We need a small two-wheeled self-balancing robot with a camera, to put our navigation software in front of its first users. They're a handful of labs and developers, so think five robots a year. They'll knock it over, open it up and rewire it, so cheap and easy to mend matters far more than looks.

The software already runs on hardware we have on the shelf, so the robot has to carry it. That's a Jetson Nano developer kit (100 x 80 mm, about 30 mm high, four M2.5 holes on 86 x 58 mm, 5 V, 10 W), an Arduino Uno R3 (68.6 x 53.3 mm) for the balance loop, and a Logitech C270 USB webcam on its own clip. Keep the Jetson's sockets reachable from the front, and the lens at least 180 mm above the floor. Standing up, the robot should be no wider and no taller than 260 mm, and weigh under 1.3 kg. It should do 0.7 m/s, stay up after a nudge that tips it 15 degrees, and run for an hour of ordinary driving; reckon on 16 W on average. It lives indoors on hard floors and short carpet, with cables lying about. The battery has to come out without tools, and one switch has to kill everything.

For making it, we have printers, a lathe, a mill and woodworking machines in the workshop. Firms nearby do casting, moulding, sheet metal, plating and circuit boards, and we can order catalogue parts from anywhere.

**Design reasoning**

**What the balance asks of the layout**

The robot is an inverted pendulum, so I start with the mass and its height. With the given boards, a battery and two motors I expect about 1.1 kg, with its centre about 50 mm above the axle. At 15 degrees of lean, gravity asks 1.1 × 9.81 × 0.05 × sin 15° = 0.14 N·m of the two motors together. The other load case is a bad landing. I take five times the whole weight on one wheel, which is 54 N.

One wide plate between the wheels would be the simplest body. The Jetson, Uno, battery and a power board cover about 16,500 mm², or 88 % of a 155 mm disc, before any gaps or plugs. The camera would still need a mast. I stack three decks instead: drive electronics and battery at the bottom, the Jetson in the middle, the camera on top. Putting the battery on the top deck would slow the fall, which helps the balance loop. It would also raise the mass centre by about 18 mm and the torque at 15 degrees to 0.19 N·m, and it would crowd the camera. The battery stays low.

The Jetson sets the deck's size. I shift it left so that the spare camera cord can lie tied beside it. Its front left corner is then 76 mm from the middle, so the decks are 155 mm across.

**Decks and posts**

At five robots a year no tooling pays. A deck of 5 mm plywood weighs about 64 g; 2 mm aluminium would weigh 102 g, would need insulating under the boards and is too thin for a post to be let into. I rout the plywood.

Three pine posts, 12 mm square and 52 mm between shoulders, hold each bay. A tenon of about 7 × 10 mm at each end locates the post and stops it turning. The head is glued into a 3 mm deep mortise. The foot stands dry in a 2 mm one, with a wood screw from below, so each bay lifts off with three screws. In the middle deck those two depths add up to the full 5 mm. Posts in line would break through, so each upper post stands at least 32 degrees round from the nearest lower one. That also leaves both ends open for screws and nails.

The power switch sets the 52 mm. It hangs from the middle deck, and its case and insulated terminals reach 40 mm down, which leaves 12 mm for the leads to turn.

**Wheels and motors**

For carpet and cables I want a large soft tyre. A spiked 1:10 buggy tyre, 87 × 35 mm with a foam insert, is a catalogue part. The motor is a 25 mm gearmotor with an encoder and a 34:1 spur gearbox, rated at 0.15 N·m and 0.41 N·m at its peak. The pair gives 0.30 N·m against the 0.14 needed. At 1,100 degrees a second the wheel runs at 0.84 m/s. The same motor at 75:1 would give only 0.38 m/s. At 20:1 it would be fast, but the pair would give 0.18 N·m, which leaves little for accelerating.

The wheel hangs on the gearbox's 4 mm shaft, so I keep the overhang short. The gearbox's boss reaches into the rim, and the tyre's middle is 16 mm beyond the gearbox face. In the bad landing, 54 N × 12.5 mm bends the shaft where its flat begins. Over a section modulus of 5.2 mm³ that is 130 MPa, and even plain structural steel yields only at 235 MPa. A separate axle with its own bearings would relieve the gearbox but add parts to each side.

A laser-cut angle of 2 mm steel, bent once, carries each motor under the deck. The deck's rim acts as its fulcrum: 54 N × 20 mm over 17.3 mm³ is 62 MPa. The upright is weaker across the gearbox's holes, where 54 N × 16 mm over 7.9 mm³ is 109 MPa, still below the 140 MPa that DC01 sheet can be counted on to bear before it yields.

A brass coupler, turned from 12 mm hexagon bar, joins shaft and wheel. The bar's own flats drive the rim. I print the rim in PETG. A bought rim fixes where its hexagon sits, and I need that place free so that the motor's end can tuck inside. The wheels stand 194 mm apart, which leaves 3 mm between the right tyre and the nearest post.

**Battery, switch and wiring**

An hour at 16 W takes 16 Wh. A three-cell lithium polymer pack of 11.1 V and 2.2 Ah holds 24.4 Wh. Two cells would bring the wheels down to 0.56 m/s, so three it is. The pack slides in from the front, between the cheeks of a printed tray and up to its stop. A hook-and-loop pad under its nose and a strap through the deck hold it.

Current runs through an XT60 pair, a 5 A fuse and a toggle switch to a power board. That board steps down to 5 V at 4 A for the Jetson, which with the webcam takes 11 W, or 2.2 A. It also drops all loads when the pack is flat. A second board plugs on the Uno with two motor bridges and the tilt sensor. The switch is in the plus lead, so it cuts everything.

I have both boards etched and fitted outside. Motor plugs have six poles, the link between the boards seven and the Jetson's supply eight, and the keys near their ends keep each out of another's socket. The two motor plugs are alike, so each is to get a painted L or R, with the same letter printed beside its socket on the board. These marks aren't in the model yet. The motors' looms rise through a slot in the bottom deck; no cable crosses a driven joint.

**Putting it together**

Tee nuts, brackets and motors go on the bottom deck first, then the boards and tray, wired while the bay is open. The top deck with its glued posts is built aside. So is the middle deck, which gets its posts before it carries anything, then the Jetson and the switch. The top frame is screwed to it, and this upper bay to the bottom deck. One lower post stands close to the right gearbox. I set it 16 mm forward of the axle so that a slim driver passes the gearbox and the bracket's edge, 13 mm from the axle. Wheels, camera and pack come last.

To open the lower bay later, the pack is unplugged, three screws come out, and the two switch terminals and the Jetson's supply plug pull off. With the upper bay lifted off, the top deck's screws can be reached from below: the webcam is unplugged, the tie round its spare cord is cut and three more screws come out.

**Check against the brief**

- Width: 229 mm over the tyres, limit 260. Met.
- Height: 221 mm with the camera level, about 230 mm with it tilted fully up, limit 260. Met.
- Lens height: about 200 mm with the camera tilted fully down, at least 180 asked. Met.
- Mass: 1.1 kg estimated, limit 1.3. To be weighed.
- Speed: 0.84 m/s at 11.1 V and about 0.79 m/s at 10.5 V, 0.7 asked. The wheels meet it. Near a flat pack only 0.09 m/s is left for balance corrections, so this is to be tested on the floor.
- 15 degree nudge: the torque is there twice over. Just holding that lean means accelerating at 9.81 × 50 sin 15° / (43.5 + 50 cos 15°) = 1.4 m/s², which uses up the wheels' speed in 0.6 s. Righting the robot takes more, so the catch must be quick. To be tested. That is from a standstill: at 0.7 m/s the speed left lasts 0.1 s, and 0.06 s at 10.5 V, so a forward nudge isn't covered there. A faster gearbox has to be worked out, unless the buyer needs the catch only at lower speed, which I have yet to ask.
- Running time: 24.4 Wh × 0.8 / 16 W = 1.2 h, one hour asked. Met at that average; hard driving will shorten it.
- Floors: 30 mm of clearance under the motor brackets. Rolling over cables is to be tested. So is short carpet, whose drag has to be measured against the motors' torque.
- Jetson sockets reachable from the front: met. With the upper posts evenly spaced, one would stand 12 mm in front of the micro-USB socket, too close for a straight plug, and a network plug would pass it with only about 1 mm to spare. I set that post 25 mm further right along the rim, which leaves 6 mm beside a micro-USB plug 12 mm wide. The webcam's cord hangs loose in front of this socket, the network socket and the right-hand USB sockets, and has to be pushed aside for their plugs.
- Pack out without tools, one switch for everything: met.
- Cost: not shown. The parts and the outside work have to be priced for five robots.

Some weak spots stay open. The mass centre is about 2 mm ahead of the axle, so the robot balances with 2 to 3 degrees of lean, which is learnt when the tilt sensor is zeroed. The gearbox's own bearings carry every knock on the wheel; the motor's maker must confirm that they bear 54 N at 16 mm, or the wheel needs its own. Switched off, the robot tips about 49 degrees until the bottom deck's edge meets the floor, because it has no stand. Whether the buyer wants one is still to be asked. Nor is it known if posts and webcam survive being knocked over; that needs repeated fall tests before release.

design.py (build123d, millimetres) builds the pieces and their assembly, and ends with product, the parts list, where each made piece names the folder of its shop programs. Its other words: bodies: what moves as one, the first standing still; joins: how the copies of a body hold; joints: a tree, each at 0 in the pose drawn; holds_by: the pair that keeps a setting, or hand, or load; couples: gears, screws, belts and cables; rolls: how it runs on the floor; cables: drawn only; order: each copy with the way it comes from, and how far; show: about six seconds of the product at work; along: threaded on before the wire is fixed; in_place: wound, tied or threaded where it sits; yearly: how many are made in a year; spec: the ratings, loads, sizes and flows of such a product; drives: what moves each axis; balances: it walks, flies, swims or balances. Part 1 of 3:

FILE: design.py
"""Two-wheeled self-balancing camera robot: three plywood decks on pine posts, carried between two gearmotors."""

import math

from build123d import *


# ---- Wheels
TYRE_D, TYRE_W = 87, 35  # over the spikes
TRACK = 194
AXLE_Z = TYRE_D / 2
TYRE_BLEND, TYRE_SEAM, TYRE_WALL = 2, 0.3, 1.8
TREAD = [(0, 0), (6.5, 0), (13, 0.8), (16.9, 2.3)]  # from the middle, and the crown's drop there
SPIKE_H, SPIKE_ROOT_D, SPIKE_TIP_D = 2.5, 3, 1.2
SPIKE_ROWS, SPIKES_IN_ROW, SPIKE_PITCH, SPIKE_STAGGER = 40, 5, 6.5, 2  # the rows stand left and right by turns
CARCASS_R = TYRE_D / 2 - SPIKE_H
RIM_D, RIM_W, RIM_WALL = 56, 29, 1.8  # 2.2 inch bead seat of 1:10 buggy tyres
FLANGE_H, FLANGE_T, BEAD_W, RIDGE_H = 2, 1, 4, 1
WEB_T, SPOKES, SPOKE_W, WINDOW_R = 4, 6, 5, 2
HUB_D, HUB_FLOOR, HEX_AF, HEX_PLAY, HEX_DEEP = 20, 6.5, 12, 0.3, 6  # 12 mm wheel hexagon
FOAM_W, HUB_WASHER_T = 24, 1

# ---- Frame
DECK_D, DECK_T = 155, 5
POST, POST_L, POST_RING_R = 12, 52, 71
UPPER_POST_TURNS = (-45, 55, 175)  # degrees from +x; the first leaves the way to the Jetson's micro-USB socket free
LOWER_POST_TURNS = (-13, 107, 227)  # the first a little forward, so that a driver passes the right gearbox to this post's screw
TENON, TENON_R, TENON_PLAY, TENON_SHORT = (7, 10), 2.5, 0.1, 0.2  # radially and along the rim; it locates the post and keeps it from turning
HEAD_MORTISE, FOOT_MORTISE = 3, 2  # a post's head is glued; its foot is dry and screwed, so that each bay lifts off
POST_FOOT, POST_HEAD = TENON_SHORT - FOOT_MORTISE, POST_L + HEAD_MORTISE - TENON_SHORT  # the tenons' ends, from the lower shoulder
POST_SCREW, POST_SCREW_L, POST_PILOT, POST_PILOT_L = 2.5, 20, 1.6, 17.5
NAIL_D, NAIL_L, NAIL_HEAD, NAIL_PILOT, NAIL_PILOT_L = 1.2, 20, 1.8, 1, 10  # through the middle deck
AXLE_DROP = 23  # from the bottom deck's underside
BOTTOM_Z, MIDDLE_Z, TOP_Z = (AXLE_Z + AXLE_DROP + DECK_T + k * (POST_L + DECK_T) for k in range(3))  # top faces
CLEAR = {2.5: 2.8, 3: 3.4, 4: 4.5}  # clearance holes
COUNTERSINK, WOOD_COUNTERSINK, LEAD_IN = {2.5: 5.7, 3: 6.8}, 5.2, 0.4

# ---- Drive; its sizes run along the axle, outward from the gearbox's face
GEARBOX_X = 81  # its boss reaches into the rim, which keeps the wheel's overhang short
GEARBOX_D, GEARBOX_L, GEARBOX_FRONT, GEARBOX_BACK, GEARBOX_HOLES = 25, 21, 3, 2, 17  # 25GA-370 gearmotor face
BOSS_D, BOSS_H, SHAFT_D, SHAFT_L, SHAFT_FLAT, FLAT_L, RUNNING_PLAY = 7, 2.5, 4, 12, 3.5, 8.5, 0.04
MODULE, PINION_TEETH, WHEEL_TEETH, GEAR_FACE, GEAR_STEP, GEAR_PIN = 0.3, 12, 29, 2, 4, 1.5  # four stages, 34:1
STAGE = WHEEL_TEETH / PINION_TEETH
GEAR_CENTRES = MODULE * (PINION_TEETH + WHEEL_TEETH) / 2
FIRST_GEAR_Z = GEARBOX_BACK - GEARBOX_L + 0.3
MIDDLE_PLATE_Z, MIDDLE_PLATE_T, JOURNAL_D = -8.5, 1.6, 2.5  # the output shaft's inner bearing
GEAR_PLACES = [(0, y, FIRST_GEAR_Z + k * GEAR_STEP) for k, y in enumerate((GEAR_CENTRES, 0, -GEAR_CENTRES))]
CAN_D, CAN_L, CAN_WALL, ROTOR_SHAFT, ARMATURE_D, ARMATURE_L, BRUSH_CAP_L = 24.4, 31, 0.8, 2, 15.4, 14, 5
CAN_END = -GEARBOX_L - CAN_L
ENCODER_GAP, ENCODER_T, MAGNET_D, MAGNET_T = 2, 1.2, 12, 3
ENCODER_Z = CAN_END - ENCODER_GAP - ENCODER_T
ENCODER_SOCKET_X = 9
BRACKET_T, BRACKET_R, BRACKET_W, BRACKET_FOOT, BOSS_HOLE = 2, 2, 26, 58, 7.3
BRACKET_ROWS, BRACKET_GAUGE = (34, 50), 18  # bolts, inward from the gearbox's face
COUPLER_AT, COUPLER_L, COUPLER_D, COUPLER_HEX_L, COUPLER_CHAMFER = 4, 20, 11, 8, 1
COUPLER_BORE_L, COUPLER_THREAD_L, SET_SCREW_AT, TAP_DRILL = 8.5, 9, 4.5, {3: 2.5, 4: 3.3}
COUPLER_DRILL, COUPLER_DRILL_L = 3.8, 9.2  # ahead of the reamer

# ---- Boards
PCB_T, SPACER_D, SPACER_BORE, SPACER_L, PITCH, PIN, PIN_HOLE = 1.6, 5, 2.7, 3, 2.54, 0.64, 1
BOARD_TOP = SPACER_L + PCB_T  # above a deck's top face
PILLAR_D, PILLAR_BORE, SEAT_DEEP, SEAT_PLAY = 6, 3.2, 1, 0.2  # the spacers on the decks stand in seats
TEE_FLANGE, TEE_T, TEE_L, TEE_PRONG, TEE_PRONG_W, TEE_HOLE = 8, 0.6, 3, 2.5, 1.7, CLEAR[3]  # M2.5 tee nut
GRIP = 0.04  # by which a plug, pin or barrel is larger than the socket or hole that holds it
UNO_AT = (8, -44)  # its corner by the barrel jack; its own x runs to the rear
UNO_L, UNO_W, UNO_HOLE = 68.6, 53.3, 3.2
UNO_FRONT_HOLES, UNO_REAR_HOLES = [(13.97, 2.54), (15.24, 50.8)], [(66.04, 7.62), (66.04, 35.56)]  # Arduino Uno R3
UNO_HEADERS = [(27.94, 2.54, 8), (50.8, 2.54, 6), (45.72, 50.8, 8), (18.8, 50.8, 10)]  # first pin and count, Arduino Uno R3
UNO_USB, USB_B = (-6.3, 38.1), (16, 12, 11)
UNO_JACK, UNO_CAPS = (-1.9, 7.6), [(18, 9), (25, 9)]
UNO_CHIPS = [(46.4, 16.4, 35.6, 10, 7.5), (20, 34.5, 5, 5, 1), (7.5, 17.5, 3.5, 6.5, 1.6), (65, 28, 5, 7.6, 2.5), (6, 49, 6, 6, 3),
             (3.5, 27, 4.5, 3.2, 1), (10.5, 27, 3, 3, 1), (12.5, 22.5, 3, 1.6, 1), (31.5, 8.5, 4.3, 2.6, 2.2)]
HEADER_H, HEADER_TAIL, CONTACT, SHIELD_LIFT = 8.5, 10.5, 1.4, 11
SHIELD_FRONT, SHIELD_REAR, BOARD_CORNER = 16.5, 71, 2  # in the Uno's frame
MOTOR_SOCKETS, LINK_SOCKET = [(60.5, 44), (60.5, 15)], (60, 27.5)  # left, right
IMU_AT, IMU_L, IMU_W, IMU_T, IMU_HOLE = (40, 26.5), 16, 21, 1.2, 3  # GY-521 module
IMU_PINS = [(-6.5, (3.5 - k) * PITCH) for k in range(8)]  # VCC, beside its regulator, then GND, SCL, SDA, XDA, XCL, AD0, INT
IMU_HOLES = [(5.5, -7.5), (5.5, 7.5)]
POWER_AT, POWER_L, POWER_W = (-26, 43.5), 44, 30
POWER_HOLES = [(18.5, -11.5), (-18.5, -11.5), (-18.5, 11.5)]
POWER_LINK, POWER_OUT, POWER_INLET = (2, -9.5), (1, 11.5), (17.5, 8)
MOTOR_POLES, LINK_POLES, COMPUTER_POLES = 6, 7, 8  # the computer's plug is the longest, and enters no socket that carries the pack's voltage
XH_PITCH, XH_ENDS, XH_W, XH_H, XH_WALL, XH_FLOOR, XH_TAIL, XH_PLUG_L = 2.5, 4.9, 5.8, 7, 0.85, 2, 3.4, 7.8  # JST XH
TERMINAL_PITCH, TERMINAL_FRONT, TERMINAL_BACK, TERMINAL_H, TERMINAL_CAGE, TERMINAL_DRILL = 5, 4, 3.6, 10, 3.8, 1.3  # MX126
CABLE_SLOT_AT, CABLE_SLOT_L, CABLE_SLOT_W = (0.5, 38), 22, 7  # passes an XH plug

# ---- Jetson Nano developer kit; its sizes run from the board's front left corner and top face
JETSON_AT, JETSON_L, JETSON_W = (-63, -43), 100, 80
JETSON_HOLES = [(x, y) for x in (4, 90) for y in (17, 75)]  # 86 x 58
JACK, JETSON_JACK_X = (9, 13.4, 11), 6  # 5.5 x 2.1 barrel jack
VIDEO, VIDEO_X, DISPLAY_Z, HDMI_Z = (17.5, 17, 18.5), 24.2, 15.2, 3.4
USB_STACK, USB_XS, USB_ZS, USB_MOUTH = (14, 17.5, 15.6), (43.3, 61.2), (3.8, 12.2), (12.8, 5.4)  # USB-A
RJ45, RJ45_X = (16, 21, 13.5), 78.2
MICRO_USB, MICRO_USB_X = (7.5, 5.6, 2.8), 92.5
SOCKET_FRONT, SOCKET_SKIN, LIP_L, LIP_FLARE = -1, 0.4, 1.2, 35
GPIO_AT, GPIO_ROWS, GPIO_PIN_H = (90.2, 21.5), 20, 8.5
JETSON_HEADERS = [(4, 59, 2, 4), (10, 63, 1, 6), (96, 74, 2, 2), (68, 24, 4, 1), (4, 27, 2, 1)]  # first row's middle, columns, rows
JETSON_CHIPS = [(9.5, 20, 3.5, 3.5, 1), (9.5, 25, 3, 2, 1), (19, 22, 6, 3, 1), (28, 22, 6, 3, 1), (43, 20, 8, 2, 1), (58, 20, 8, 2, 1), (96.5, 11, 1.6, 0.8, 0.7)]
MODULE_X, MODULE_Y, MODULE_Z, MODULE_L, MODULE_W, MODULE_T = 49.5, 33, 5, 69.6, 45, 1.2
SINK_X, SINK_Y, SINK_Z, SINK_L, SINK_W, SINK_H, SINK_BASE, FIN_T = 51, 55.5, 8, 58, 40, 17.5, 3, 0.9
CARD, CARD_AT = (11, 15, 0.8), (MODULE_X, MODULE_Y + MODULE_W - 13, MODULE_Z - 1.3)  # microSD
SINK_FINS, FIN_PITCH, SINK_FLAT_W, FAN_HOLES = 3, 6, 7, 32
SINK_GAUGE, KIT_SCREW, KIT_SCREW_L = (24, 32), 2, 5
HEADER_PLUG_H, WIRED_ROWS = 14, 5  # the plug covers the whole header, and its wires go to pins 2 to 10
KEY_PIN = (PITCH / 2, 3 * PITCH)  # from the first row: pin 7 is snipped off and its hole in the plug is blanked, so that it goes on in one way only

# ---- Battery and inlet
PACK_AT, PACK_TURN = (38, -54), 6  # the middle of its front end
PACK_W, PACK_H, PACK_L, PACK_CAP_L, PACK_SKIN, PACK_EDGE = 34, 25, 105, 9, 0.5, 2.5
PAD_L, PAD_W, PAD_T, PAD_AT = 36, 30, 2, 12  # hook-and-loop: it keeps the pack against its stop
TRAY_FROM, TRAY_PLAY, CHEEK_T, CHEEK_H, STOP_T, STOP_H = 50, 0.5, 2.4, 14, 3, 22  # round the pack's rear half; its floor is as thick as the pad
LUG_D, LUG_H, LUG_GAUGE, LUG_PLAY = 10, 6, 18, 0.3  # behind the stop; each sits over a spacer, as on a hollow dowel
STRAP_AT, STRAP_W, STRAP_T, STRAP_SLOT_L, STRAP_SLOT_W = 85, 10, 1.2, 15, 4.5
XT60_W, XT60_T, XT60_L, XT60_NOSE, XT60_WALL, XT60_KEY, XT60_PITCH, XT60_PIN = 15.6, 8.2, 16, 7.5, 0.9, 2.4, 7.2, 3.5
XT60_HORN, XT60_RIBS, XT60_RIB_PITCH = 1.2, 5, 0.9
MINUS, PLUS = -XT60_PITCH / 2, XT60_PITCH / 2  # XT60: on both halves, minus is the pole on the chamfered side
SLEEVE_D, SLEEVE_NECK, SLEEVE_BORE, SLEEVE_L, CUP_D, CUP_L = 5.6, 5, 4.5, 13, 4.4, 4
FUSE_AT, FUSE_HOLDER, FUSE_SUNK, FUSE_LEAD_Z = (58.5, 26), (11, 22, 12), 3, 6
FUSE_BODY, FUSE_BLADE, FUSE_PITCH = (3.8, 10.9, 8.8), (0.8, 2.8, 7.5), 8.1  # mini blade fuse, ISO 8820-3
POWER_WIRE_D = 2
TIE_W, TIE_T, TIE_HEAD, TIE_HOLE = 2.5, 1, (5, 4.7, 3.6), CLEAR[3]  # 2.5 mm cable tie
FUSE_TIE_AT, FUSE_TIE_SPAN = (POWER_WIRE_D / 2, -8), FUSE_HOLDER[0] + POWER_WIRE_D  # round the holder and the minus lead beside it
SWITCH_AT, SWITCH_BUSH, SWITCH_HOLE, SWITCH_CASE = (4, 64), 12, 12.3, (29, 17.5, 20)
SWITCH_PIVOT, SWITCH_LEVER, SWITCH_TILT, SWITCH_TAGS, SWITCH_TAG = 7.8, 18.7, 13, (-9.5, 0), (0.8, 6.3, 8)
RECEPTACLE, CRIMP_D, CRIMP_L, BOOT_WALL, BOOT_L = (2.4, 7.4, 9), 3.4, 7, 0.8, 20  # fully insulated 6.3 x 0.8 push-on receptacle

# ---- Webcam; its sizes run from the middle of its face, z toward the scene
CAMERA_AT = (15, -86, TOP_Z + 19)
CAMERA_W, CAMERA_H, CAMERA_CORNER, CAMERA_BOW, CAMERA_WALL, FACE_T, FACE_EDGE = 73, 32, 13.5, 2, 1.2, 3, 2.4
CAMERA_BACK = [(FACE_T, CAMERA_W, CAMERA_H), (9, 72, 31), (16, 65, 27), (21, 52, 19)]  # depth, width, height
WINDOW_X, WINDOW_L, WINDOW_H, WINDOW_STEP = -11.5, 36, 18, 0.7
LENS_X, LENS_MOUTH, LENS_THROAT, LENS_SUNK, LENS_D = -17.7, 12, 7.5, 3.5, 6
LENS_RINGS, LENS_LEDGE = 3, 0.3
MIC_X, MIC_HOLE, MIC_PITCH = -0.8, 1.1, 1.9
LAMP_R, LAMP_ARC, LAMP_W = 7, 50, 1.4  # about the window's round end
CAMERA_BOARD, CAMERA_BOARD_Z, CAMERA_BOSSES = (58, 21, 1), -13, [(-26, 0), (12, 7), (12, -7)]
CAMERA_CORD_X, CAMERA_CORD_D = 20, 3
HINGE_Y, HINGE_Z, KNUCKLE_R, KNUCKLE_W, HINGE_PIN = -9, -25, 3.5, 12, 2.5
CLIP_W, CLIP_L, CLIP_LEG_T, CLIP_ARM_T, EAR_W, TAPE_T = 32, 52, 3.5, 4, 5, 1
TILT_UP, TILT_DOWN = 40, 11
USB_SHELL, USB_GRIP, USB_RELIEF_L, USB_DEEP = (12, 4.5, 12), (16, 8, 19), 7, 9  # USB-A
FERRITE_D, FERRITE_L = 11.5, 15
TAG_W, TAG_H, TAG_T = 27, 27, 0.3
HANK_AT, HANK_BUNDLE = (43, 1), 3 * CAMERA_CORD_D  # where the spare cord is tied

LOW = (Align.CENTER, Align.CENTER, Align.MIN)
HIGH = (Align.CENTER, Align.CENTER, Align.MAX)
FRONT = (Align.CENTER, Align.MIN, Align.MIN)


# ---- Places
def aimed(at, way, across):
    """A place whose z points along way, with its x as near to across as can be."""
    z = Vector(way).normalized()
    return Plane(at, Vector(across) - z * z.dot(Vector(across)), z).location


def spot(place, x=0, y=0, z=0):
    return tuple((place * Pos(x, y, z)).position)


def plan(place, points):
    return [spot(place, x, y)[:2] for x, y in points]


def row(count, pitch):
    return [(k - (count - 1) / 2) * pitch for k in range(count)]


LOWER_POSTS, UPPER_POSTS = ([Rot(0, 0, turn) * Pos(POST_RING_R, 0) for turn in turns] for turns in (LOWER_POST_TURNS, UPPER_POST_TURNS))
LOWER_POST_SPOTS, UPPER_POST_SPOTS = ([spot(p)[:2] for p in posts] for posts in (LOWER_POSTS, UPPER_POSTS))
SIDES = [Rot(0, 0, turn) * aimed((GEARBOX_X, 0, AXLE_Z), (1, 0, 0), (0, 1, 0)) for turn in (180, 0)]  # left, right
MOTORS = [side * Rot(0, 0, turn) for side, turn in zip(SIDES, (180, 0))]  # both sockets face the rear
WHEELS = [side * Pos(0, 0, TRACK / 2 - GEARBOX_X) for side in SIDES]
COUPLERS = [motor * Pos(0, 0, COUPLER_AT) for motor in MOTORS]
BRACKET_BOLTS = [(s * (GEARBOX_X - d), y) for s in (-1, 1) for d in BRACKET_ROWS for y in row(2, BRACKET_GAUGE)]
UNO = Pos(*UNO_AT, BOTTOM_Z + SPACER_L) * Rot(0, 0, 90)
SHIELD = UNO * Pos(0, 0, PCB_T + SHIELD_LIFT)
IMU = SHIELD * Pos(*IMU_AT, PCB_T + SPACER_L)
POWER = Pos(*POWER_AT, BOTTOM_Z + SPACER_L)
TERMINAL = POWER * Pos(*POWER_INLET, PCB_T) * Rot(0, 0, 90)
JETSON = Pos(*JETSON_AT, MIDDLE_Z + BOARD_TOP)
PACK = Pos(*PACK_AT, BOTTOM_Z + PAD_T) * Rot(0, 0, PACK_TURN)
STRAP_SLOTS = [(x, STRAP_AT) for x in row(2, PACK_W + STRAP_SLOT_W)]
TRAY_LUGS = [(x, PACK_L + STOP_T + LUG_D / 2 - 0.5) for x in row(2, LUG_GAUGE)]
SWITCH = Pos(*SWITCH_AT, MIDDLE_Z - DECK_T)
RECEPTACLES = [SWITCH * Pos(x, 0, -SWITCH_CASE[2]) for x in SWITCH_TAGS]  # to the power board, from the fuse
FUSE = Pos(*FUSE_AT, BOTTOM_Z)
FUSE_TIE = FUSE * Pos(*FUSE_TIE_AT, (FUSE_HOLDER[2] - DECK_T) / 2)
HANK_TIE = Pos(*HANK_AT, MIDDLE_Z + (HANK_BUNDLE - DECK_T) / 2)
FUSE_TIE_HOLES, HANK_TIE_HOLES = (plan(tie, [(x, 0) for x in row(2, span + TIE_T)]) for tie, span in ((FUSE_TIE, FUSE_TIE_SPAN), (HANK_TIE, HANK_BUNDLE)))
CAMERA = aimed(CAMERA_AT, (0, -1, 0), (1, 0, 0))
CLIP = Pos(*spot(CAMERA, 0, 0, HINGE_Z)[:2], TOP_Z + TAPE_T)
HINGE_H = CAMERA_AT[2] + HINGE_Y - TOP_Z - TAPE_T
BOARD_BOLTS, TRAY_BOLTS, STANDOFF_BOLTS = plan(UNO, UNO_FRONT_HOLES) + plan(POWER, POWER_HOLES), plan(PACK, TRAY_LUGS), plan(UNO, UNO_REAR_HOLES)
BOTTOM_TEES = BOARD_BOLTS + TRAY_BOLTS
BOTTOM_SEATS = BOTTOM_TEES + STANDOFF_BOLTS
MIDDLE_BOLTS = plan(JETSON, JETSON_HOLES)
SOCKETS_6 = [SHIELD * Pos(*at, PCB_T) for at in MOTOR_SOCKETS]
SOCKET_8 = POWER * Pos(*POWER_OUT, PCB_T)
SOCKETS_7 = [SHIELD * Pos(*LINK_SOCKET, PCB_T), POWER * Pos(*POWER_LINK, PCB_T)]
ENCODER_SOCKET = aimed((ENCODER_SOCKET_X, 0, ENCODER_Z - XH_W / 2), (1, 0, 0), (0, 1, 0))
PLUGS_6 = [socket * Pos(0, 0, XH_FLOOR) for socket in (*SOCKETS_6, *(motor * ENCODER_SOCKET for motor in MOTORS))]
PLUGS_7 = [socket * Pos(0, 0, XH_FLOOR) for socket in SOCKETS_7]
PLUG_8 = SOCKET_8 * Pos(0, 0, XH_FLOOR)
HEADER_PLUG = JETSON * Pos(*GPIO_AT, PITCH)
USB_PLUG = JETSON * aimed((USB_XS[0], SOCKET_FRONT + USB_DEEP - USB_SHELL[2], USB_ZS[0]), (0, 1, 0), (1, 0, 0))
FERRITE = aimed((-18, -84, 137), (1, -1, 0), (0, 0, 1))
TAG = aimed((11, -80, 140), (14, 30, 0), (-22, 10, 12))
PACK_PLUG = aimed((64, -143, 68), (10, -1, -1.5), (1, 5, 9))
BALANCE_PLUG = aimed((31, -100, 41), (-3, -3, -9), (9, -2, -2))
INLET_PLUG = aimed((69, -62, 58), (-4, -3, -9), (-9, -2, 2))


# ---- Frame pieces; a deck's top face is z = 0
def deck_blank():
    with BuildPart() as deck:
        Cylinder(DECK_D / 2, DECK_T, align=HIGH)
    return deck.part


def from_below(spots):
    return [Pos(x, y, -DECK_T) * Rot(180, 0, 0) for x, y in spots]


def recess(outline, depth):
    """Down from z = 0, with a lead-in."""
    with BuildPart() as block:
        Box(2 * POST, 2 * POST, depth, align=HIGH)
        extrude(outline, -depth, mode=Mode.SUBTRACT)
        chamfer(block.faces().sort_by(Axis.Z)[-1].inner_wires()[0].edges(), LEAD_IN)
    with BuildPart() as room:
        Box(1.5 * POST, 1.5 * POST, depth, align=HIGH)
        add(block.part, mode=Mode.SUBTRACT)
    return room.part


def tenon_outline(less):
    with BuildSketch() as outline:
        RectangleRounded(TENON[0] - less, TENON[1] - less, TENON_R - less / 2)
    return outline.sketch


def head_mortises(posts):
    mortise = recess(tenon_outline(0), HEAD_MORTISE)
    return [post * from_below([(0, 0)])[0] * mortise for post in posts]


def foot_mortises(posts):
    mortise = recess(tenon_outline(0), FOOT_MORTISE)
    return [post * mortise for post in posts]


def spacer_seats(spots):
    with BuildSketch() as outline:
        Circle((PILLAR_D + SEAT_PLAY) / 2)
    seat = recess(outline.sketch, SEAT_DEEP)
    return [Pos(*at) * seat for at in spots]


def make_bottom_deck():
    with BuildPart() as deck:
        add(deck_blank())
        add(foot_mortises(LOWER_POSTS) + spacer_seats(BOTTOM_SEATS), mode=Mode.SUBTRACT)
        with Locations(*BOTTOM_TEES):
            Hole(TEE_HOLE / 2)
        with Locations(*FUSE_TIE_HOLES):
            Hole(TIE_HOLE / 2)
        with Locations(*BRACKET_BOLTS):
            CounterSinkHole(CLEAR[3] / 2, COUNTERSINK[3] / 2, counter_sink_angle=90)
        with Locations(*from_below(STANDOFF_BOLTS)):
            CounterSinkHole(CLEAR[2.5] / 2, COUNTERSINK[2.5] / 2, counter_sink_angle=90)
        with Locations(*from_below(LOWER_POST_SPOTS)):
            CounterSinkHole(CLEAR[POST_SCREW] / 2, WOOD_COUNTERSINK / 2, counter_sink_angle=90)
        with BuildSketch():
            with Locations(CABLE_SLOT_AT):
                SlotOverall(CABLE_SLOT_L, CABLE_SLOT_W, rotation=90)
            with Locations(*plan(PACK, STRAP_SLOTS)):
                SlotOverall(STRAP_SLOT_L, STRAP_SLOT_W, rotation=90 + PACK_TURN)
        extrude(amount=-DECK_T, mode=Mode.SUBTRACT)
    return deck.part


def make_middle_deck():
    with BuildPart() as deck:
        add(deck_blank())
        add(head_mortises(LOWER_POSTS) + foot_mortises(UPPER_POSTS) + spacer_seats(MIDDLE_BOLTS), mode=Mode.SUBTRACT)
        with Locations(*LOWER_POST_SPOTS):
            Hole(NAIL_PILOT / 2)
        with Locations(*MIDDLE_BOLTS):
            Hole(TEE_HOLE / 2)
        with Locations(*HANK_TIE_HOLES):
            Hole(TIE_HOLE / 2)
        with Locations(SWITCH_AT):
            Hole(SWITCH_HOLE / 2)
        with Locations(*from_below(UPPER_POST_SPOTS)):
            CounterSinkHole(CLEAR[POST_SCREW] / 2, WOOD_COUNTERSINK / 2, counter_sink_angle=90)
    return deck.part


def make_top_deck():
    with BuildPart() as deck:
        add(deck_blank())
        add(head_mortises(UPPER_POSTS), mode=Mode.SUBTRACT)
    return deck.part


def drilled(d, depth):
    """A blind hole down from z = 0, with the point of a 118 degree drill."""
    with BuildPart() as hole:
        with BuildSketch(Plane.XZ):
            Polygon((0, 0), (0, -depth - d / 2 / math.tan(math.radians(59))), (d / 2, -depth), (d / 2, 0), align=None)
        revolve(axis=Axis.Z)
    return hole.part


def make_post():
    with BuildPart() as post:
        extrude(Pos(0, 0, POST_FOOT) * tenon_outline(TENON_PLAY), POST_HEAD - POST_FOOT)
        chamfer(post.edges().group_by(Axis.Z)[0] + post.edges().group_by(Axis.Z)[-1], LEAD_IN)
        Box(POST, POST, POST_L, align=LOW)
        add(Pos(0, 0, POST_HEAD) * drilled(NAIL_PILOT, NAIL_PILOT_L), mode=Mode.SUBTRACT)
        add(Pos(0, 0, POST_FOOT) * Rot(180, 0, 0) * drilled(POST_PILOT, POST_PILOT_L), mode=Mode.SUBTRACT)
    return post.part


def make_pack_tray():
    """In the pack's frame: the pack lies on z = 0, between the cheeks and against the stop."""
    inside, bore = PACK_W / 2 + TRAY_PLAY, (PILLAR_D + LUG_PLAY) / 2
    outside, rear = inside + CHEEK_T, PACK_L + STOP_T
    with BuildPart() as dowel_room:  # its roof is a cone, which prints without support
        with BuildSketch(Plane.XZ):
            shoulder, hole = SPACER_L + LUG_PLAY, CLEAR[2.5] / 2
            Polygon((0, 0), (bore + LEAD_IN, 0), (bore, LEAD_IN), (bore, shoulder), (hole, shoulder + bore - hole), (hole, LUG_H), (0, LUG_H), align=None)
        revolve(axis=Axis.Z)
    with BuildPart() as tray:
        with BuildSketch(Plane.YZ.offset(-outside)):
            cheek, stop, run = CHEEK_H - PAD_T, STOP_H - PAD_T, STOP_H - CHEEK_H
            Polygon((TRAY_FROM, -PAD_T), (rear, -PAD_T), (rear, stop), (PACK_L - STOP_T, stop), (PACK_L - STOP_T - run, cheek), (TRAY_FROM + run, cheek), (TRAY_FROM, cheek - run), align=None)
        extrude(amount=2 * outside)
        fillet(tray.edges().filter_by(Axis.Z).group_by(Axis.Y)[-1], CHEEK_T)
        with BuildSketch():  # the cheeks flare at their mouth
            side = [(inside + CHEEK_T / 2, TRAY_FROM), (inside, TRAY_FROM + 2 * CHEEK_T), (inside, PACK_L)]
            Polygon(*side, *[(-x, y) for x, y in side[::-1]], align=None)
        extrude(amount=STOP_H, mode=Mode.SUBTRACT)
        chamfer(tray.edges().filter_by(Axis.X).filter_by_position(Axis.Y, PACK_L - 0.1, PACK_L + 0.1).sort_by(Axis.Z)[-1], 2 * LEAD_IN)
        with Locations(*[(x, STRAP_AT) for x in row(2, 2 * outside)]):
            Box(2 * (outside - PACK_W / 2), STRAP_W + 2, 2 * STOP_H, mode=Mode.SUBTRACT)  # the strap passes
        with BuildSketch(Plane.XY.offset(-PAD_T)):
            with Locations(*TRAY_LUGS):
                Circle(LUG_D / 2)
                Rectangle(LUG_D, LUG_D / 2, align=(Align.CENTER, Align.MAX))
        extrude(amount=LUG_H)
        with Locations(*[(x, y, -PAD_T) for x, y in TRAY_LUGS]):
            add(dowel_room.part, mode=Mode.SUBTRACT)
    return tray.part


# ---- Drive pieces
def make_bracket():
    with BuildPart() as bracket:
        with BuildSketch(Plane.YZ) as side:
            under = AXLE_DROP - BRACKET_T
            Polygon((0, 0), (under, 0), (under, -BRACKET_FOOT), (AXLE_DROP, -BRACKET_FOOT), (AXLE_DROP, BRACKET_T), (0, BRACKET_T), align=None)
            fillet(side.vertices().sort_by_distance((under, 0, 0))[0], BRACKET_R)
            fillet(side.vertices().sort_by_distance((AXLE_DROP, BRACKET_T, 0))[0], BRACKET_R + BRACKET_T)
        extrude(amount=BRACKET_W / 2, both=True)
        fillet(bracket.edges().filter_by(Axis.Y).group_by(Axis.Z)[0], BRACKET_R)
        Cylinder(BRACKET_W / 2, BRACKET_T, align=LOW)
        Hole(BOSS_HOLE / 2)
        with GridLocations(GEARBOX_HOLES, 0, 2, 1):
            Hole(CLEAR[3] / 2)
        with Locations(*[Pos(x, AXLE_DROP, -d) * Rot(90, 0, 0) for d in BRACKET_ROWS for x in row(2, BRACKET_GAUGE)]):
            Hole(CLEAR[3] / 2)
    return bracket.part


def make_coupler():
    barrel, corner = COUPLER_L - COUPLER_HEX_L, HEX_AF / math.sqrt(3)
    with BuildPart() as coupler:
        with BuildSketch(Plane.XZ):
            bore, core = SHAFT_D / 2, TAP_DRILL[4] / 2
            Polygon((bore + LEAD_IN, 0), (COUPLER_D / 2 - LEAD_IN, 0), (COUPLER_D / 2, LEAD_IN), (COUPLER_D / 2, barrel), (corner + 1, barrel),
                    (corner + 1, COUPLER_L - COUPLER_CHAMFER - 1), (corner - COUPLER_CHAMFER, COUPLER_L), (2 + LEAD_IN, COUPLER_L), (2, COUPLER_L - LEAD_IN),
                    (2, COUPLER_L - COUPLER_THREAD_L), (core, COUPLER_L - COUPLER_THREAD_L), (core, COUPLER_BORE_L), (bore, COUPLER_BORE_L), (bore, LEAD_IN), align=None)
        revolve(axis=Axis.Z)
        with BuildSketch():
            RegularPolygon(corner, 6)
        extrude(amount=COUPLER_L, mode=Mode.INTERSECT)
        add(Rot(180, 0, 0) * drilled(COUPLER_DRILL, COUPLER_DRILL_L), mode=Mode.SUBTRACT)
        with Locations(Pos(0, 0, SET_SCREW_AT) * Rot(-90, 0, 0)):
            Cylinder(3 / 2, COUPLER_D, align=LOW, mode=Mode.SUBTRACT)
    return coupler.part


def make_rim():
    seat, inside, half = RIM_D / 2, RIM_D / 2 - RIM_WALL, RIM_W / 2
    bead = half - FLANGE_T - FLANGE_H
    ridge = bead - BEAD_W
    edge = [(seat + FLANGE_H, half), (seat + FLANGE_H, half - FLANGE_T), (seat, bead), (seat, ridge), (seat + RIDGE_H, ridge - RIDGE_H), (seat, ridge - 2 * RIDGE_H)]
    mouth = half - HUB_FLOOR - HEX_DEEP
    with BuildPart() as rim:
        with BuildSketch(Plane.XZ):
            Polygon((0, half), (0, mouth), (HUB_D / 2, mouth), (HUB_D / 2, half - WEB_T - 1), (HUB_D / 2 + 1, half - WEB_T), (inside, half - WEB_T), (inside, -half),
                    *[(r, -z) for r, z in edge], *edge[::-1], align=None)
        revolve(axis=Axis.Z)
        with BuildSketch(Plane.XY.offset(half)) as windows:
            Circle(inside - 1.5)
            Circle(HUB_D / 2 + 2, mode=Mode.SUBTRACT)
            with PolarLocations(seat / 2, SPOKES):
                Rectangle(seat, SPOKE_W, mode=Mode.SUBTRACT)
            fillet(windows.vertices(), WINDOW_R)
        extrude(amount=-WEB_T, mode=Mode.SUBTRACT)
        with BuildSketch(Plane.XY.offset(mouth)):
            RegularPolygon((HEX_AF + HEX_PLAY) / 2, 6, major_radius=False)
        extrude(amount=HEX_DEEP, mode=Mode.SUBTRACT)
        chamfer([e for e in rim.edges().filter_by(GeomType.LINE) if abs(e.center().Z - mouth) < 0.01], LEAD_IN)
        Hole(CLEAR[4] / 2)
    return rim.part


def crown(z):
    """The tread's radius at z from its middle."""
    (z0, drop0), (z1, drop1) = next(band for band in zip(TREAD, TREAD[1:]) if abs(z) <= band[1][0])
    return CARCASS_R - drop0 - (drop1 - drop0) * (abs(z) - z0) / (z1 - z0)


def tyre_section(inset):
    lip, half = RIM_D / 2 + FLANGE_H, TYRE_W / 2 - inset
    bead = RIM_W / 2 - FLANGE_T - FLANGE_H
    foot = [(RIM_D / 2 - 1, bead - BEAD_W), (lip, bead - BEAD_W), (lip + 1, bead + FLANGE_H - inset)] if inset else [(RIM_D / 2, bead), (lip, bead + FLANGE_H)]
    tread = [(CARCASS_R - drop - inset, z * half / (TYRE_W / 2)) for z, drop in TREAD[1:]]
    with BuildSketch() as section:
        with BuildLine():
            for s in (1, -1):
                Polyline(*[(r, s * z) for r, z in foot])
                ThreePointArc((foot[-1][0], s * foot[-1][1]), (lip + 5, s * half), (tread[-1][0], s * tread[-1][1]))
            Polyline(*[(r, -z) for r, z in tread[::-1]], *tread)
            Line(foot[0], (foot[0][0], -foot[0][1]))
        make_face()
        fillet([v for v in section.vertices() if v.X > lip + 2], TYRE_BLEND)
    return section.sketch


def make_tyre():
    step = 360 / SPIKE_ROWS
    with BuildPart() as spike:
        Cone(SPIKE_ROOT_D / 2 + 0.3, SPIKE_TIP_D / 2, SPIKE_H + 1, align=HIGH)
    columns = [(k, z + SPIKE_STAGGER * (-1) ** k) for k in range(SPIKE_ROWS) for z in row(SPIKES_IN_ROW, SPIKE_PITCH)]
    spikes = [Rot(0, 0, step * k) * Pos(crown(z) + SPIKE_H, 0, z) * Rot(0, 90, 0) * spike.part for k, z in columns]
    with BuildPart() as carcass:
        with BuildSketch(Plane.XZ.rotated((0, 0, step / 2))):
            add(tyre_section(0))
            add(tyre_section(TYRE_WALL), mode=Mode.SUBTRACT)
            with Locations((CARCASS_R, 0)):
                Rectangle(TYRE_SEAM, TYRE_SEAM)  # the mould's seam
        revolve(axis=Axis.Z)
    with BuildPart() as tyre:
        add(carcass.part.fuse(*spikes, tol=0.001))
    return tyre.part


def make_tyre_foam():
    with BuildPart() as foam:
        with BuildSketch(Plane.XZ):
            with Locations((RIM_D / 2 + FLANGE_H + 0.5, 0)):
                Rectangle(CARCASS_R, FOAM_W, align=(Align.MIN, Align.CENTER))
            add(tyre_section(TYRE_WALL), mode=Mode.INTERSECT)
        revolve(axis=Axis.Z)
    return foam.part


def make_gearbox():
    with BuildPart() as box:
        Cylinder(GEARBOX_D / 2, GEARBOX_L, align=HIGH)
        chamfer(box.edges().filter_by(GeomType.CIRCLE), 0.3)
        room = GEARBOX_L - GEARBOX_FRONT - GEARBOX_BACK
        with Locations((0, 0, -GEARBOX_FRONT)):
            Cylinder(GEARBOX_D / 2 - 0.5, room, align=HIGH, mode=Mode.SUBTRACT)
            with GridLocations(GEARBOX_HOLES, 0, 2, 1):
                Cylinder(2.3, room, align=HIGH)  # pillars between the plates
        for x, y, z in GEAR_PLACES[::2]:
            with Locations((x, y, -GEARBOX_FRONT)):
                Cylinder(GEAR_PIN / 2 + 0.5, room, align=HIGH)
            with Locations((x, y, z - 0.1)):
                Cylinder(GEAR_PIN, GEAR_FACE + GEAR_STEP + 0.2, align=LOW, mode=Mode.SUBTRACT)
                Cylinder(GEAR_PIN / 2, GEAR_FACE + GEAR_STEP + 0.2, align=LOW)
        with GridLocations(GEARBOX_HOLES, 0, 2, 1):
            Hole(3 / 2, 4.5)
        Hole(3)
        with BuildSketch(Plane.XY.offset(MIDDLE_PLATE_Z)):
            Circle(GEARBOX_D / 2 - 0.2)
            Circle((JOURNAL_D + RUNNING_PLAY) / 2, mode=Mode.SUBTRACT)
            with Locations(GEAR_PLACES[2][:2]):
                Circle(MODULE * (PINION_TEETH + 3) / 2, mode=Mode.SUBTRACT)
        extrude(amount=MIDDLE_PLATE_T)
    return box.part


def make_output_bush():
    with BuildPart() as bush:
        Cylinder(BOSS_D / 2, BOSS_H, align=LOW)
        chamfer(bush.edges().group_by(Axis.Z)[-1], LEAD_IN)
        Cylinder(3, GEARBOX_FRONT, align=HIGH)
        Hole((SHAFT_D + RUNNING_PLAY) / 2)
    return bush.part


def make_output_shaft():
    middle_gear, gear_z = GEAR_PLACES[1][2], GEAR_PLACES[2][2] + GEAR_STEP
    with BuildPart() as shaft:
        with Locations((0, 0, SHAFT_L)):
            Cylinder(SHAFT_D / 2 - 0.01, SHAFT_L - gear_z, align=HIGH)
        chamfer(shaft.edges().group_by(Axis.Z)[-1], LEAD_IN)
        with Locations((0, 0, -GEARBOX_FRONT - 0.1)):
            Cylinder(MODULE * WHEEL_TEETH / 2 - 0.05, -GEARBOX_FRONT - 0.1 - gear_z, align=HIGH)
        with Locations((0, 0, gear_z)):
            Cylinder(JOURNAL_D / 2, GEAR_STEP - GEAR_FACE - 0.1, align=HIGH)
            Cylinder(GEAR_PIN / 2, gear_z - middle_gear, align=HIGH)  # the middle cluster runs on this stub
        with Locations((0, 0, BOSS_H + 0.1)):
            Cylinder(SHAFT_D / 2 + 0.6, 0.4, align=LOW)  # retaining ring
        with Locations((0, SHAFT_FLAT - SHAFT_D / 2, SHAFT_L - FLAT_L)):
            Box(SHAFT_D, SHAFT_D, FLAT_L, align=FRONT, mode=Mode.SUBTRACT)
    return shaft.part


def make_gear_cluster():
    with BuildPart() as gear:
        Cylinder(MODULE * WHEEL_TEETH / 2 - 0.05, GEAR_FACE, align=LOW)
        Cylinder(MODULE * PINION_TEETH / 2, GEAR_FACE + GEAR_STEP, align=LOW)
        Hole((GEAR_PIN + RUNNING_PLAY) / 2)
    return gear.part


def make_motor_can():
    inside = CAN_D / 2 - CAN_WALL
    with BuildPart() as can:
        with Locations((0, 0, -GEARBOX_L)):
            Cylinder(CAN_D / 2, CAN_L, align=HIGH)
            fillet(can.edges().group_by(Axis.Z)[-1], CAN_WALL)
        with Locations((0, 0, CAN_END)):
            Cylinder(inside, CAN_L - CAN_WALL, align=LOW, mode=Mode.SUBTRACT)
        with Locations((0, 0, -GEARBOX_L)):
            Cylinder(3, 2 * GEARBOX_BACK)  # front bearing, piloted in the gearbox
        Hole((ROTOR_SHAFT + RUNNING_PLAY) / 2, -CAN_END)
    return can.part


def make_field_magnets():
    with BuildPart() as magnets:
        with BuildSketch(Plane.XY.offset(-GEARBOX_L - 4)):
            Circle(CAN_D / 2 - CAN_WALL)
            Circle(ARMATURE_D / 2 + 0.4, mode=Mode.SUBTRACT)
            Rectangle(CAN_D, 6, mode=Mode.SUBTRACT)
        extrude(amount=-ARMATURE_L - 3)
    return magnets.part


def make_brush_cap():
    with BuildPart() as cap:
        with Locations((0, 0, CAN_END)):
            Cylinder(CAN_D / 2 - CAN_WALL, 2, align=LOW)
            Cylinder(3.2, ENCODER_GAP, align=HIGH)  # rear bearing
            with GridLocations(17, 0, 2, 1):
                Box(0.5, 2, ENCODER_GAP, align=HIGH)  # terminals
        with Locations((0, 0, CAN_END + 2)):
            with GridLocations(10.7, 0, 2, 1):
                Box(6, 2.5, BRUSH_CAP_L - 2, align=LOW)  # brushes
        Hole((ROTOR_SHAFT + RUNNING_PLAY) / 2, -ENCODER_Z)
    return cap.part


def make_rotor():
    stack = -GEARBOX_L - 5.5
    with BuildPart() as rotor:
        with Locations((0, 0, FIRST_GEAR_Z + GEAR_STEP - 0.1)):
            Cylinder(ROTOR_SHAFT / 2, FIRST_GEAR_Z + GEAR_STEP - ENCODER_Z + MAGNET_T + 2, align=HIGH)
        with Locations((0, 0, FIRST_GEAR_Z - 0.2)):
            Cylinder(MODULE * PINION_TEETH / 2, GEAR_FACE + 0.2, align=LOW)
        with BuildSketch(Plane.XY.offset(stack)):
            Circle(ARMATURE_D / 2)
            with PolarLocations(ARMATURE_D / 2, 3):
                Rectangle(3, 1.5, mode=Mode.SUBTRACT)  # winding slots
        extrude(amount=-ARMATURE_L)
        with Locations((0, 0, stack + 2.5)):
            Cylinder(ARMATURE_D / 2 - 2, ARMATURE_L + 5, align=HIGH)  # winding heads
        with Locations((0, 0, CAN_END + 2.1)):
            Cylinder(2.3, BRUSH_CAP_L + 2, align=LOW)  # commutator
    return rotor.part


def make_encoder_magnet():
    with BuildPart() as magnet:
        with Locations((0, 0, ENCODER_Z - 2)):
            Cylinder(MAGNET_D / 2, MAGNET_T, align=HIGH)
            Hole(ROTOR_SHAFT / 2, MAGNET_T)
    return magnet.part


def make_encoder_board():
    with BuildPart() as board:
        with BuildSketch(Plane.XY.offset(ENCODER_Z)):
            Circle(CAN_D / 2)
            Rectangle(ENCODER_SOCKET_X + XH_H, xh_length(MOTOR_POLES), align=(Align.MIN, Align.CENTER))
            Circle(ROTOR_SHAFT, mode=Mode.SUBTRACT)
        extrude(amount=ENCODER_T)
        with Locations((0, 0, ENCODER_Z)):
            with PolarLocations(MAGNET_D / 2 + 1.5, 2, 135, 180):
                Box(1.5, 4, 5, align=HIGH)  # Hall sensors
    return board.part


def make_encoder_socket():
    with BuildPart() as socket:
        add(ENCODER_SOCKET * xh_socket(MOTOR_POLES, 0))
    return socket.part


# ---- Plugs and sockets
def xh_length(poles):
    return (poles - 1) * XH_PITCH + XH_ENDS


def xh_socket(poles, tail=XH_TAIL):
    with BuildPart() as socket:
        Box(xh_length(poles), XH_W, XH_H, align=LOW)
        with Locations((0, 0, XH_FLOOR)):
            Box(xh_length(poles) - 2 * XH_WALL, XH_W - 2 * XH_WALL, XH_H, align=LOW, mode=Mode.SUBTRACT)
        with Locations(*[(x, -XH_W / 2, XH_FLOOR + 1) for x in row(2, (poles - 1) * XH_PITCH)]):
            Box(1.4, 2 * XH_WALL, XH_H, align=LOW, mode=Mode.SUBTRACT)  # keyways
        with Locations(*[(x, 0, -tail) for x in row(poles, XH_PITCH)]):
            Box(PIN, PIN, tail + XH_H - 1, align=LOW)
    return socket.part


def xh_plug(poles):
    long, wide = xh_length(poles) - 2 * XH_WALL + GRIP, XH_W - 2 * XH_WALL + GRIP
    with BuildPart() as plug:
        Box(long, wide, XH_PLUG_L, align=LOW)
        chamfer(plug.edges().group_by(Axis.Z)[0], LEAD_IN)
        with Locations((0, 0, XH_PLUG_L)):
            Box(long + 1.6, wide + 1, 1, align=HIGH)  # grip
        with Locations(*[(x, -wide / 2, 1.5) for x in row(2, (poles - 1) * XH_PITCH)]):
            Box(1, 1.4, XH_PLUG_L - 2.5, align=LOW)  # keys
        with GridLocations(XH_PITCH, 0, poles, 1):
            Box(PIN, PIN, XH_H - XH_FLOOR, align=LOW, mode=Mode.SUBTRACT)
    return plug.part


def make_socket_6():
    return xh_socket(MOTOR_POLES)


def make_socket_7():
    return xh_socket(LINK_POLES)


def make_socket_8():
    return xh_socket(COMPUTER_POLES)


def make_plug_6():
    return xh_plug(MOTOR_POLES)


def make_plug_7():
    return xh_plug(LINK_POLES)


def make_plug_8():
    return xh_plug(COMPUTER_POLES)


def make_balance_plug():
    return xh_plug(4)


def header_housing(pins):
    with BuildPart() as housing:
        Box(pins * PITCH, PITCH - 0.1, HEADER_H, align=LOW)
        with GridLocations(PITCH, 0, pins, 1):
            with Locations((0, 0, 1)):
                Box(CONTACT, CONTACT, HEADER_H - 2, align=LOW, mode=Mode.SUBTRACT)
            Box(PIN_HOLE, PIN_HOLE, HEADER_H, align=LOW, mode=Mode.SUBTRACT)
    return housing.part


def make_header_6():
    return header_housing(6)


def make_header_8():
    return header_housing(8)


def make_header_10():
    return header_housing(10)


def make_header_pin():
    with BuildPart() as pin:
        with Locations((0, 0, 1)):
            Box(CONTACT, CONTACT, HEADER_H - 2, align=LOW)
            Box(PIN, PIN, HEADER_TAIL + 1, align=HIGH)
        with Locations((0, 0, 2)):
            Box(PIN, PIN, HEADER_H, align=LOW, mode=Mode.SUBTRACT)
    return pin.part


def make_header_plug():
    """Its origin lies between pins 1 and 2."""
    holes = [(x, k * PITCH) for x in row(2, PITCH) for k in range(GPIO_ROWS) if (x, k * PITCH) != KEY_PIN]
    with BuildPart() as plug:
        with Locations((0, -PITCH / 2)):
            Box(2 * PITCH, GPIO_ROWS * PITCH, HEADER_PLUG_H, align=FRONT)
        with Locations(*holes):
            Box(PIN - GRIP, PIN - GRIP, GPIO_PIN_H - 2, align=LOW, mode=Mode.SUBTRACT)
    return plug.part


def make_terminal_housing():
    with BuildPart() as housing:
        with BuildSketch(Plane.YZ):
            Polygon((-TERMINAL_FRONT, 0), (TERMINAL_BACK, 0), (TERMINAL_BACK, 6.4), (TERMINAL_BACK - 0.4, TERMINAL_H), (1.4 - TERMINAL_FRONT, TERMINAL_H), (-TERMINAL_FRONT, 6.4), align=None)
        extrude(amount=TERMINAL_PITCH, both=True)
        with GridLocations(TERMINAL_PITCH, 0, 2, 1):
            with Locations((0, -TERMINAL_FRONT, 1.2)):
                Box(TERMINAL_CAGE, TERMINAL_FRONT + 2.4, 5.2, align=FRONT, mode=Mode.SUBTRACT)
            with Locations((0, 0, 6)):
                Cylinder(1.9, TERMINAL_H, align=LOW, mode=Mode.SUBTRACT)
            Cylinder(0.55, 4, mode=Mode.SUBTRACT)
    return housing.part


def make_terminal_clamps():
    with BuildPart() as clamps:
        with GridLocations(TERMINAL_PITCH, 0, 2, 1):
            with Locations((0, 0, 1.2)):
                Box(TERMINAL_CAGE, 4.8, 5.2, align=LOW)
            with Locations((0, 0, 2)):
                Box(TERMINAL_CAGE - 1.4, 6, 3.2, align=LOW, mode=Mode.SUBTRACT)
            with Locations((0, 0, 1.5)):
                Cylinder(0.5, 5.3, align=HIGH)
            with Locations((0, 0, 6.4)):
                Cylinder(1.8, 1.8, align=LOW)
            with Locations((0, 0, 8.2)):
                Box(4, 0.6, 1.6, mode=Mode.SUBTRACT)
    return clamps.part


def xt60_outline(inset):
    with BuildSketch() as outline:
        Rectangle(XT60_W - 2 * inset, XT60_T - 2 * inset)
        chamfer(outline.vertices().group_by(Axis.X)[0], XT60_KEY - inset / 2)
        fillet(outline.vertices(), 0.5)
    return outline.sketch


def xt60_body(length):
    with BuildPart() as body:
        extrude(Pos(0, 0, -XT60_HORN) * xt60_outline(0), length + XT60_HORN)
        with BuildSketch(Plane.XZ):  # scooped round the solder cups
            RectangleRounded(XT60_W - XT60_HORN, 3 * XT60_HORN, XT60_HORN - 0.1, align=(Align.CENTER, Align.MAX))
        extrude(amount=XT60_T, both=True, mode=Mode.SUBTRACT)
        with Locations(*[(1, y, 4) for y in row(2, XT60_T)]):
            Box(10, 1.2, 5, mode=Mode.SUBTRACT)  # finger grips
        with Locations(*[(1, y, 4 + z) for y in row(2, XT60_T - 1.2) for z in row(XT60_RIBS, XT60_RIB_PITCH)]):
            Box(10, 0.6, XT60_RIB_PITCH / 2)
    return body.part


def make_pack_plug():
    with BuildPart() as plug:
        add(xt60_body(XT60_L - XT60_NOSE))
        extrude(xt60_outline(XT60_WALL), XT60_L)
        with GridLocations(XT60_PITCH, 0, 2, 1):
            Hole(XT60_PIN / 2 + 0.4)
    return plug.part

def make_pack_contacts():
    with BuildPart() as contacts:
        with GridLocations(XT60_PITCH, 0, 2, 1):
            Cylinder(XT60_PIN / 2 + 0.4, XT60_L - 0.5, align=LOW)
            Cylinder(CUP_D / 2, CUP_L, align=HIGH)
            with Locations((0, 0, XT60_L)):
                Hole(XT60_PIN / 2, XT60_NOSE)
    return contacts.part


def make_inlet_plug():
    with BuildPart() as plug:
        add(xt60_body(XT60_L))
        extrude(Pos(0, 0, XT60_L) * xt60_outline(XT60_WALL), -XT60_NOSE, mode=Mode.SUBTRACT)
        with GridLocations(XT60_PITCH, 0, 2, 1):
            Hole(XT60_PIN / 2)
    return plug.part


def make_inlet_contacts():
    with BuildPart() as contacts:
        with GridLocations(XT60_PITCH, 0, 2, 1):
            Cylinder(XT60_PIN / 2, XT60_L - 1, align=LOW)
            Cylinder(CUP_D / 2, CUP_L, align=HIGH)
        chamfer(contacts.edges().group_by(Axis.Z)[-1], 0.6)
    return contacts.part


def make_sleeve():
    """Adhesive-lined heat-shrink over a lead, shrunk down on its solder cup."""
    with BuildPart() as sleeve:
        with BuildSketch(Plane.XZ):
            bore, neck, full = SLEEVE_BORE / 2, SLEEVE_NECK / 2, SLEEVE_D / 2
            Polygon((bore, 0), (neck, 0), (neck, 1 - CUP_L), (full, -CUP_L), (full, 0.2 - SLEEVE_L), (full - 0.2, -SLEEVE_L), (bore, -SLEEVE_L), align=None)
        revolve(axis=Axis.Z)
    return sleeve.part


def receptacle_body(grow, length):
    thick, wide, high = RECEPTACLE
    with BuildPart() as body:
        Box(thick + 2 * grow, wide + 2 * grow, high + grow, align=HIGH)
        fillet(body.edges().filter_by(Axis.Z), 0.6 + grow)
        with Locations((0, 0, -high)):
            Cylinder(CRIMP_D / 2 + grow, length - high, align=HIGH)
    return body.part


def make_receptacle():
    thick, wide, long = SWITCH_TAG
    with BuildPart() as contact:
        add(receptacle_body(0, RECEPTACLE[2] + CRIMP_L))
        Box(thick - GRIP, wide, long + 0.5, align=HIGH, mode=Mode.SUBTRACT)
    return contact.part


def make_receptacle_boot():
    with BuildPart() as boot:
        add(receptacle_body(BOOT_WALL, BOOT_L))
        add(receptacle_body(0, BOOT_L), mode=Mode.SUBTRACT)
    return boot.part


# ---- Boards that are made; a board's underside is z = 0
def header_pins(x, y, count):
    return [(x + k * PITCH, y) for k in range(count)]


def socket_pins(at, poles):
    return [(at[0] + x, at[1]) for x in row(poles, XH_PITCH)]


def on_imu(points):
    return [(IMU_AT[0] + x, IMU_AT[1] + y) for x, y in points]


UNO_PINS = [p for header in UNO_HEADERS for p in header_pins(*header)]
SHIELD_HOLES = UNO_REAR_HOLES + on_imu(IMU_HOLES)
TERMINAL_PINS = [(POWER_INLET[0], POWER_INLET[1] + y) for y in row(2, TERMINAL_PITCH)]


def make_motor_shield():
    with BuildPart() as board:
        with BuildSketch():
            RectangleRounded(SHIELD_REAR - SHIELD_FRONT, UNO_W, BOARD_CORNER, align=Align.MIN)
        extrude(amount=PCB_T)
    with BuildPart() as shield:
        add(Pos(SHIELD_FRONT, 0) * board.part)
        with Locations(*SHIELD_HOLES):
            Hole(SPACER_BORE / 2)
        pins = UNO_PINS + [p for at in MOTOR_SOCKETS for p in socket_pins(at, MOTOR_POLES)]
        with Locations(*pins, *socket_pins(LINK_SOCKET, LINK_POLES), *on_imu(IMU_PINS)):
            Hole(PIN_HOLE / 2)
    return shield.part


def make_power_board():
    with BuildPart() as board:
        with BuildSketch():
            RectangleRounded(POWER_L, POWER_W, BOARD_CORNER)
        extrude(amount=PCB_T)
        with Locations(*POWER_HOLES):
            Hole(SPACER_BORE / 2)
        with Locations(*socket_pins(POWER_LINK, LINK_POLES), *socket_pins(POWER_OUT, COMPUTER_POLES)):
            Hole(PIN_HOLE / 2)
        with Locations(*TERMINAL_PINS):
            Hole(TERMINAL_DRILL / 2)
    return board.part


def make_tilt_sensor():
    with BuildPart() as sensor:
        Box(IMU_L, IMU_W, IMU_T, align=LOW)
        with Locations(*IMU_HOLES):
            Hole(IMU_HOLE / 2)
        with Locations((0, 0, IMU_T)):
            Box(4, 4, 0.9, align=LOW)  # MPU-6050
            with Locations((-1.5, 7.5)):
                Box(2.9, 1.6, 1.1, align=LOW)  # regulator
            with Locations((-3, 4), (-0.5, 4), (-3, -4), (-0.5, -4), (-1.5, -7.5)):
                Box(1.6, 0.8, 0.6, align=LOW)
            with Locations((5.5, 0)):
                Box(1.6, 3.2, 1.6, align=LOW)
        with Locations(*IMU_PINS):
            Box(PITCH, PITCH, SPACER_L, align=HIGH)
            with Locations((0, 0, IMU_T + 0.8)):
                Box(PIN, PIN, IMU_T + SPACER_L + PCB_T + 2, align=HIGH)
    return sensor.part


# ---- Arduino Uno, a bought unit
def barrel_jack():
    """5.5 x 2.1 mm socket, its mouth at y = 0."""
    wide, long, high = JACK
    with BuildPart() as jack:
        Box(wide, 3.5, high, align=FRONT)
        Box(wide - 0.6, long, 6.5, align=FRONT)
        with Locations(Pos(0, 0, 6.5) * Rot(-90, 0, 0)):
            Cylinder(wide / 2 - 0.4, long, align=LOW)
            Cylinder(3.2, 9, align=LOW, mode=Mode.SUBTRACT)
    return jack.part


def jack_pin():
    with BuildPart() as pin:
        with Locations(Pos(0, 9, 6.5) * Rot(90, 0, 0)):
            Cylinder(1, 8, align=LOW)
        fillet(pin.edges().group_by(Axis.Y)[0], 0.8)
    return pin.part


UNO_JACK_PLACE = Pos(*UNO_JACK, PCB_T) * Rot(0, 0, -90)
UNO_USB_PLACE = Pos(*UNO_USB, PCB_T + USB_B[2] / 2) * Rot(0, 90, 0) * Rot(0, 0, 90)


def make_uno_board():
    with BuildPart() as board:
        with BuildSketch():
            Polygon((0, 0), (66, 0), (66, 2.5), (UNO_L, 5.1), (UNO_L, 37.8), (66, 40.4), (66, 51.8), (64.5, UNO_W), (0, UNO_W), align=None)
        extrude(amount=PCB_T)
        with Locations(*UNO_FRONT_HOLES, *UNO_REAR_HOLES):
            Hole(UNO_HOLE / 2)
        with Locations(*UNO_PINS):
            Hole(PIN_HOLE / 2)
    return board.part


def make_uno_sockets():
    with BuildPart() as parts:
        add(UNO_JACK_PLACE * barrel_jack())
        for x, y, count in UNO_HEADERS:
            with Locations((x + (count - 1) * PITCH / 2, y, PCB_T)):
                Box(count * PITCH, PITCH, HEADER_H, align=LOW)
        with Locations(*[(*p, PCB_T) for p in UNO_PINS]):
            Box(CONTACT, CONTACT, HEADER_H - 1, align=LOW, mode=Mode.SUBTRACT)
            Box(PIN_HOLE, PIN_HOLE, HEADER_H, align=LOW, mode=Mode.SUBTRACT)
        for x, y, long, wide, high in UNO_CHIPS:
            with Locations((x, y, PCB_T)):
                Box(long, wide, high, align=LOW)
    return parts.part


def make_uno_contacts():
    with BuildPart() as contacts:
        with Locations(*[(*p, PCB_T) for p in UNO_PINS]):
            Box(CONTACT, CONTACT, HEADER_H - 1, align=LOW)
            Box(PIN, PIN, PCB_T + 1, align=HIGH)
            with Locations((0, 0, 1)):
                Box(PIN - GRIP, PIN - GRIP, HEADER_H, align=LOW, mode=Mode.SUBTRACT)
    return contacts.part


def usb_b_mouth():
    with BuildSketch() as mouth:
        Rectangle(8.5, 7.8)
        chamfer(mouth.vertices().group_by(Axis.Y)[-1], 1.5)
    return mouth.sketch


def make_uno_metalwork():
    long, wide, high = USB_B
    with BuildPart() as metal:
        with Locations(UNO_USB_PLACE):
            Box(wide, high, long, align=LOW)
        fillet(metal.edges().filter_by(Axis.X), 0.5)
        extrude(UNO_USB_PLACE * usb_b_mouth(), 9, mode=Mode.SUBTRACT)
        chamfer(metal.faces().sort_by(Axis.X)[0].inner_wires()[0].edges(), 0.6)
        add(UNO_JACK_PLACE * jack_pin())
        with Locations(*[(*at, PCB_T) for at in UNO_CAPS]):
            Cylinder(3.1, 5.6, align=LOW)
        with BuildSketch(Plane.XY.offset(PCB_T)):
            with Locations((18.5, 26)):
                SlotOverall(11, 4.5)  # crystal
        extrude(amount=3.5)
    return metal.part


def make_uno_usb_tongue():
    with BuildPart() as tongue:
        with Locations(UNO_USB_PLACE * Pos(0, 0, 9)):
            Box(5.6, 3.2, 8.5, align=HIGH)
    return tongue.part


# ---- Jetson Nano developer kit, a bought unit
def port(x, z):
    """The front of a socket, with its z running into it."""
    return Plane((x, SOCKET_FRONT, z), (-1, 0, 0), (0, 1, 0))


def video_mouths():
    with BuildSketch() as mouths:
        with Locations((0, DISPLAY_Z)):
            Rectangle(16.1, 5)
        chamfer(mouths.vertices().group_by(Axis.Y)[0].sort_by(Axis.X)[-1], 1.5)
        with Locations((0, HDMI_Z)):
            Rectangle(14.2, 4.6)
        chamfer(mouths.vertices().group_by(Axis.Y)[0], 1.6)
    return mouths.sketch


def flared_lips(wide, high, ways):
    """Round a socket's mouth; ways: 0 is the upper lip, 90 and 270 are those at the sides."""
    with BuildPart() as lips:
        for turn in ways:
            long, off = (high, wide) if turn % 180 else (wide, high)
            with Locations(Rot(0, 0, turn) * Pos(0, off / 2 + SOCKET_SKIN / 2, SOCKET_SKIN) * Rot(LIP_FLARE, 0, 0)):
                Box(long - 2, SOCKET_SKIN * 0.75, LIP_L + SOCKET_SKIN, align=HIGH)
    return lips.part


def jetson_header_spots():
    x, y = GPIO_AT
    return [(x + dx, y + k * PITCH) for x, y, columns, rows in [(x, y, 2, GPIO_ROWS), *JETSON_HEADERS] for dx in row(columns, PITCH) for k in range(rows)]


MODULE_SCREWS = [(MODULE_X + x, MODULE_Y + MODULE_W - 3) for x in row(2, MODULE_L - 6)]
SINK_SCREWS = [(SINK_X + x, SINK_Y + y) for x in row(2, SINK_GAUGE[0]) for y in row(2, SINK_GAUGE[1])]


def make_jetson_carrier():
    with BuildPart() as board:
        Box(JETSON_L, JETSON_W, PCB_T, align=(Align.MIN, Align.MIN, Align.MAX))
        with Locations(*JETSON_HOLES):
            Hole(SPACER_BORE / 2)
        with Locations(*jetson_header_spots()):
            Hole(PIN_HOLE / 2)
    return board.part
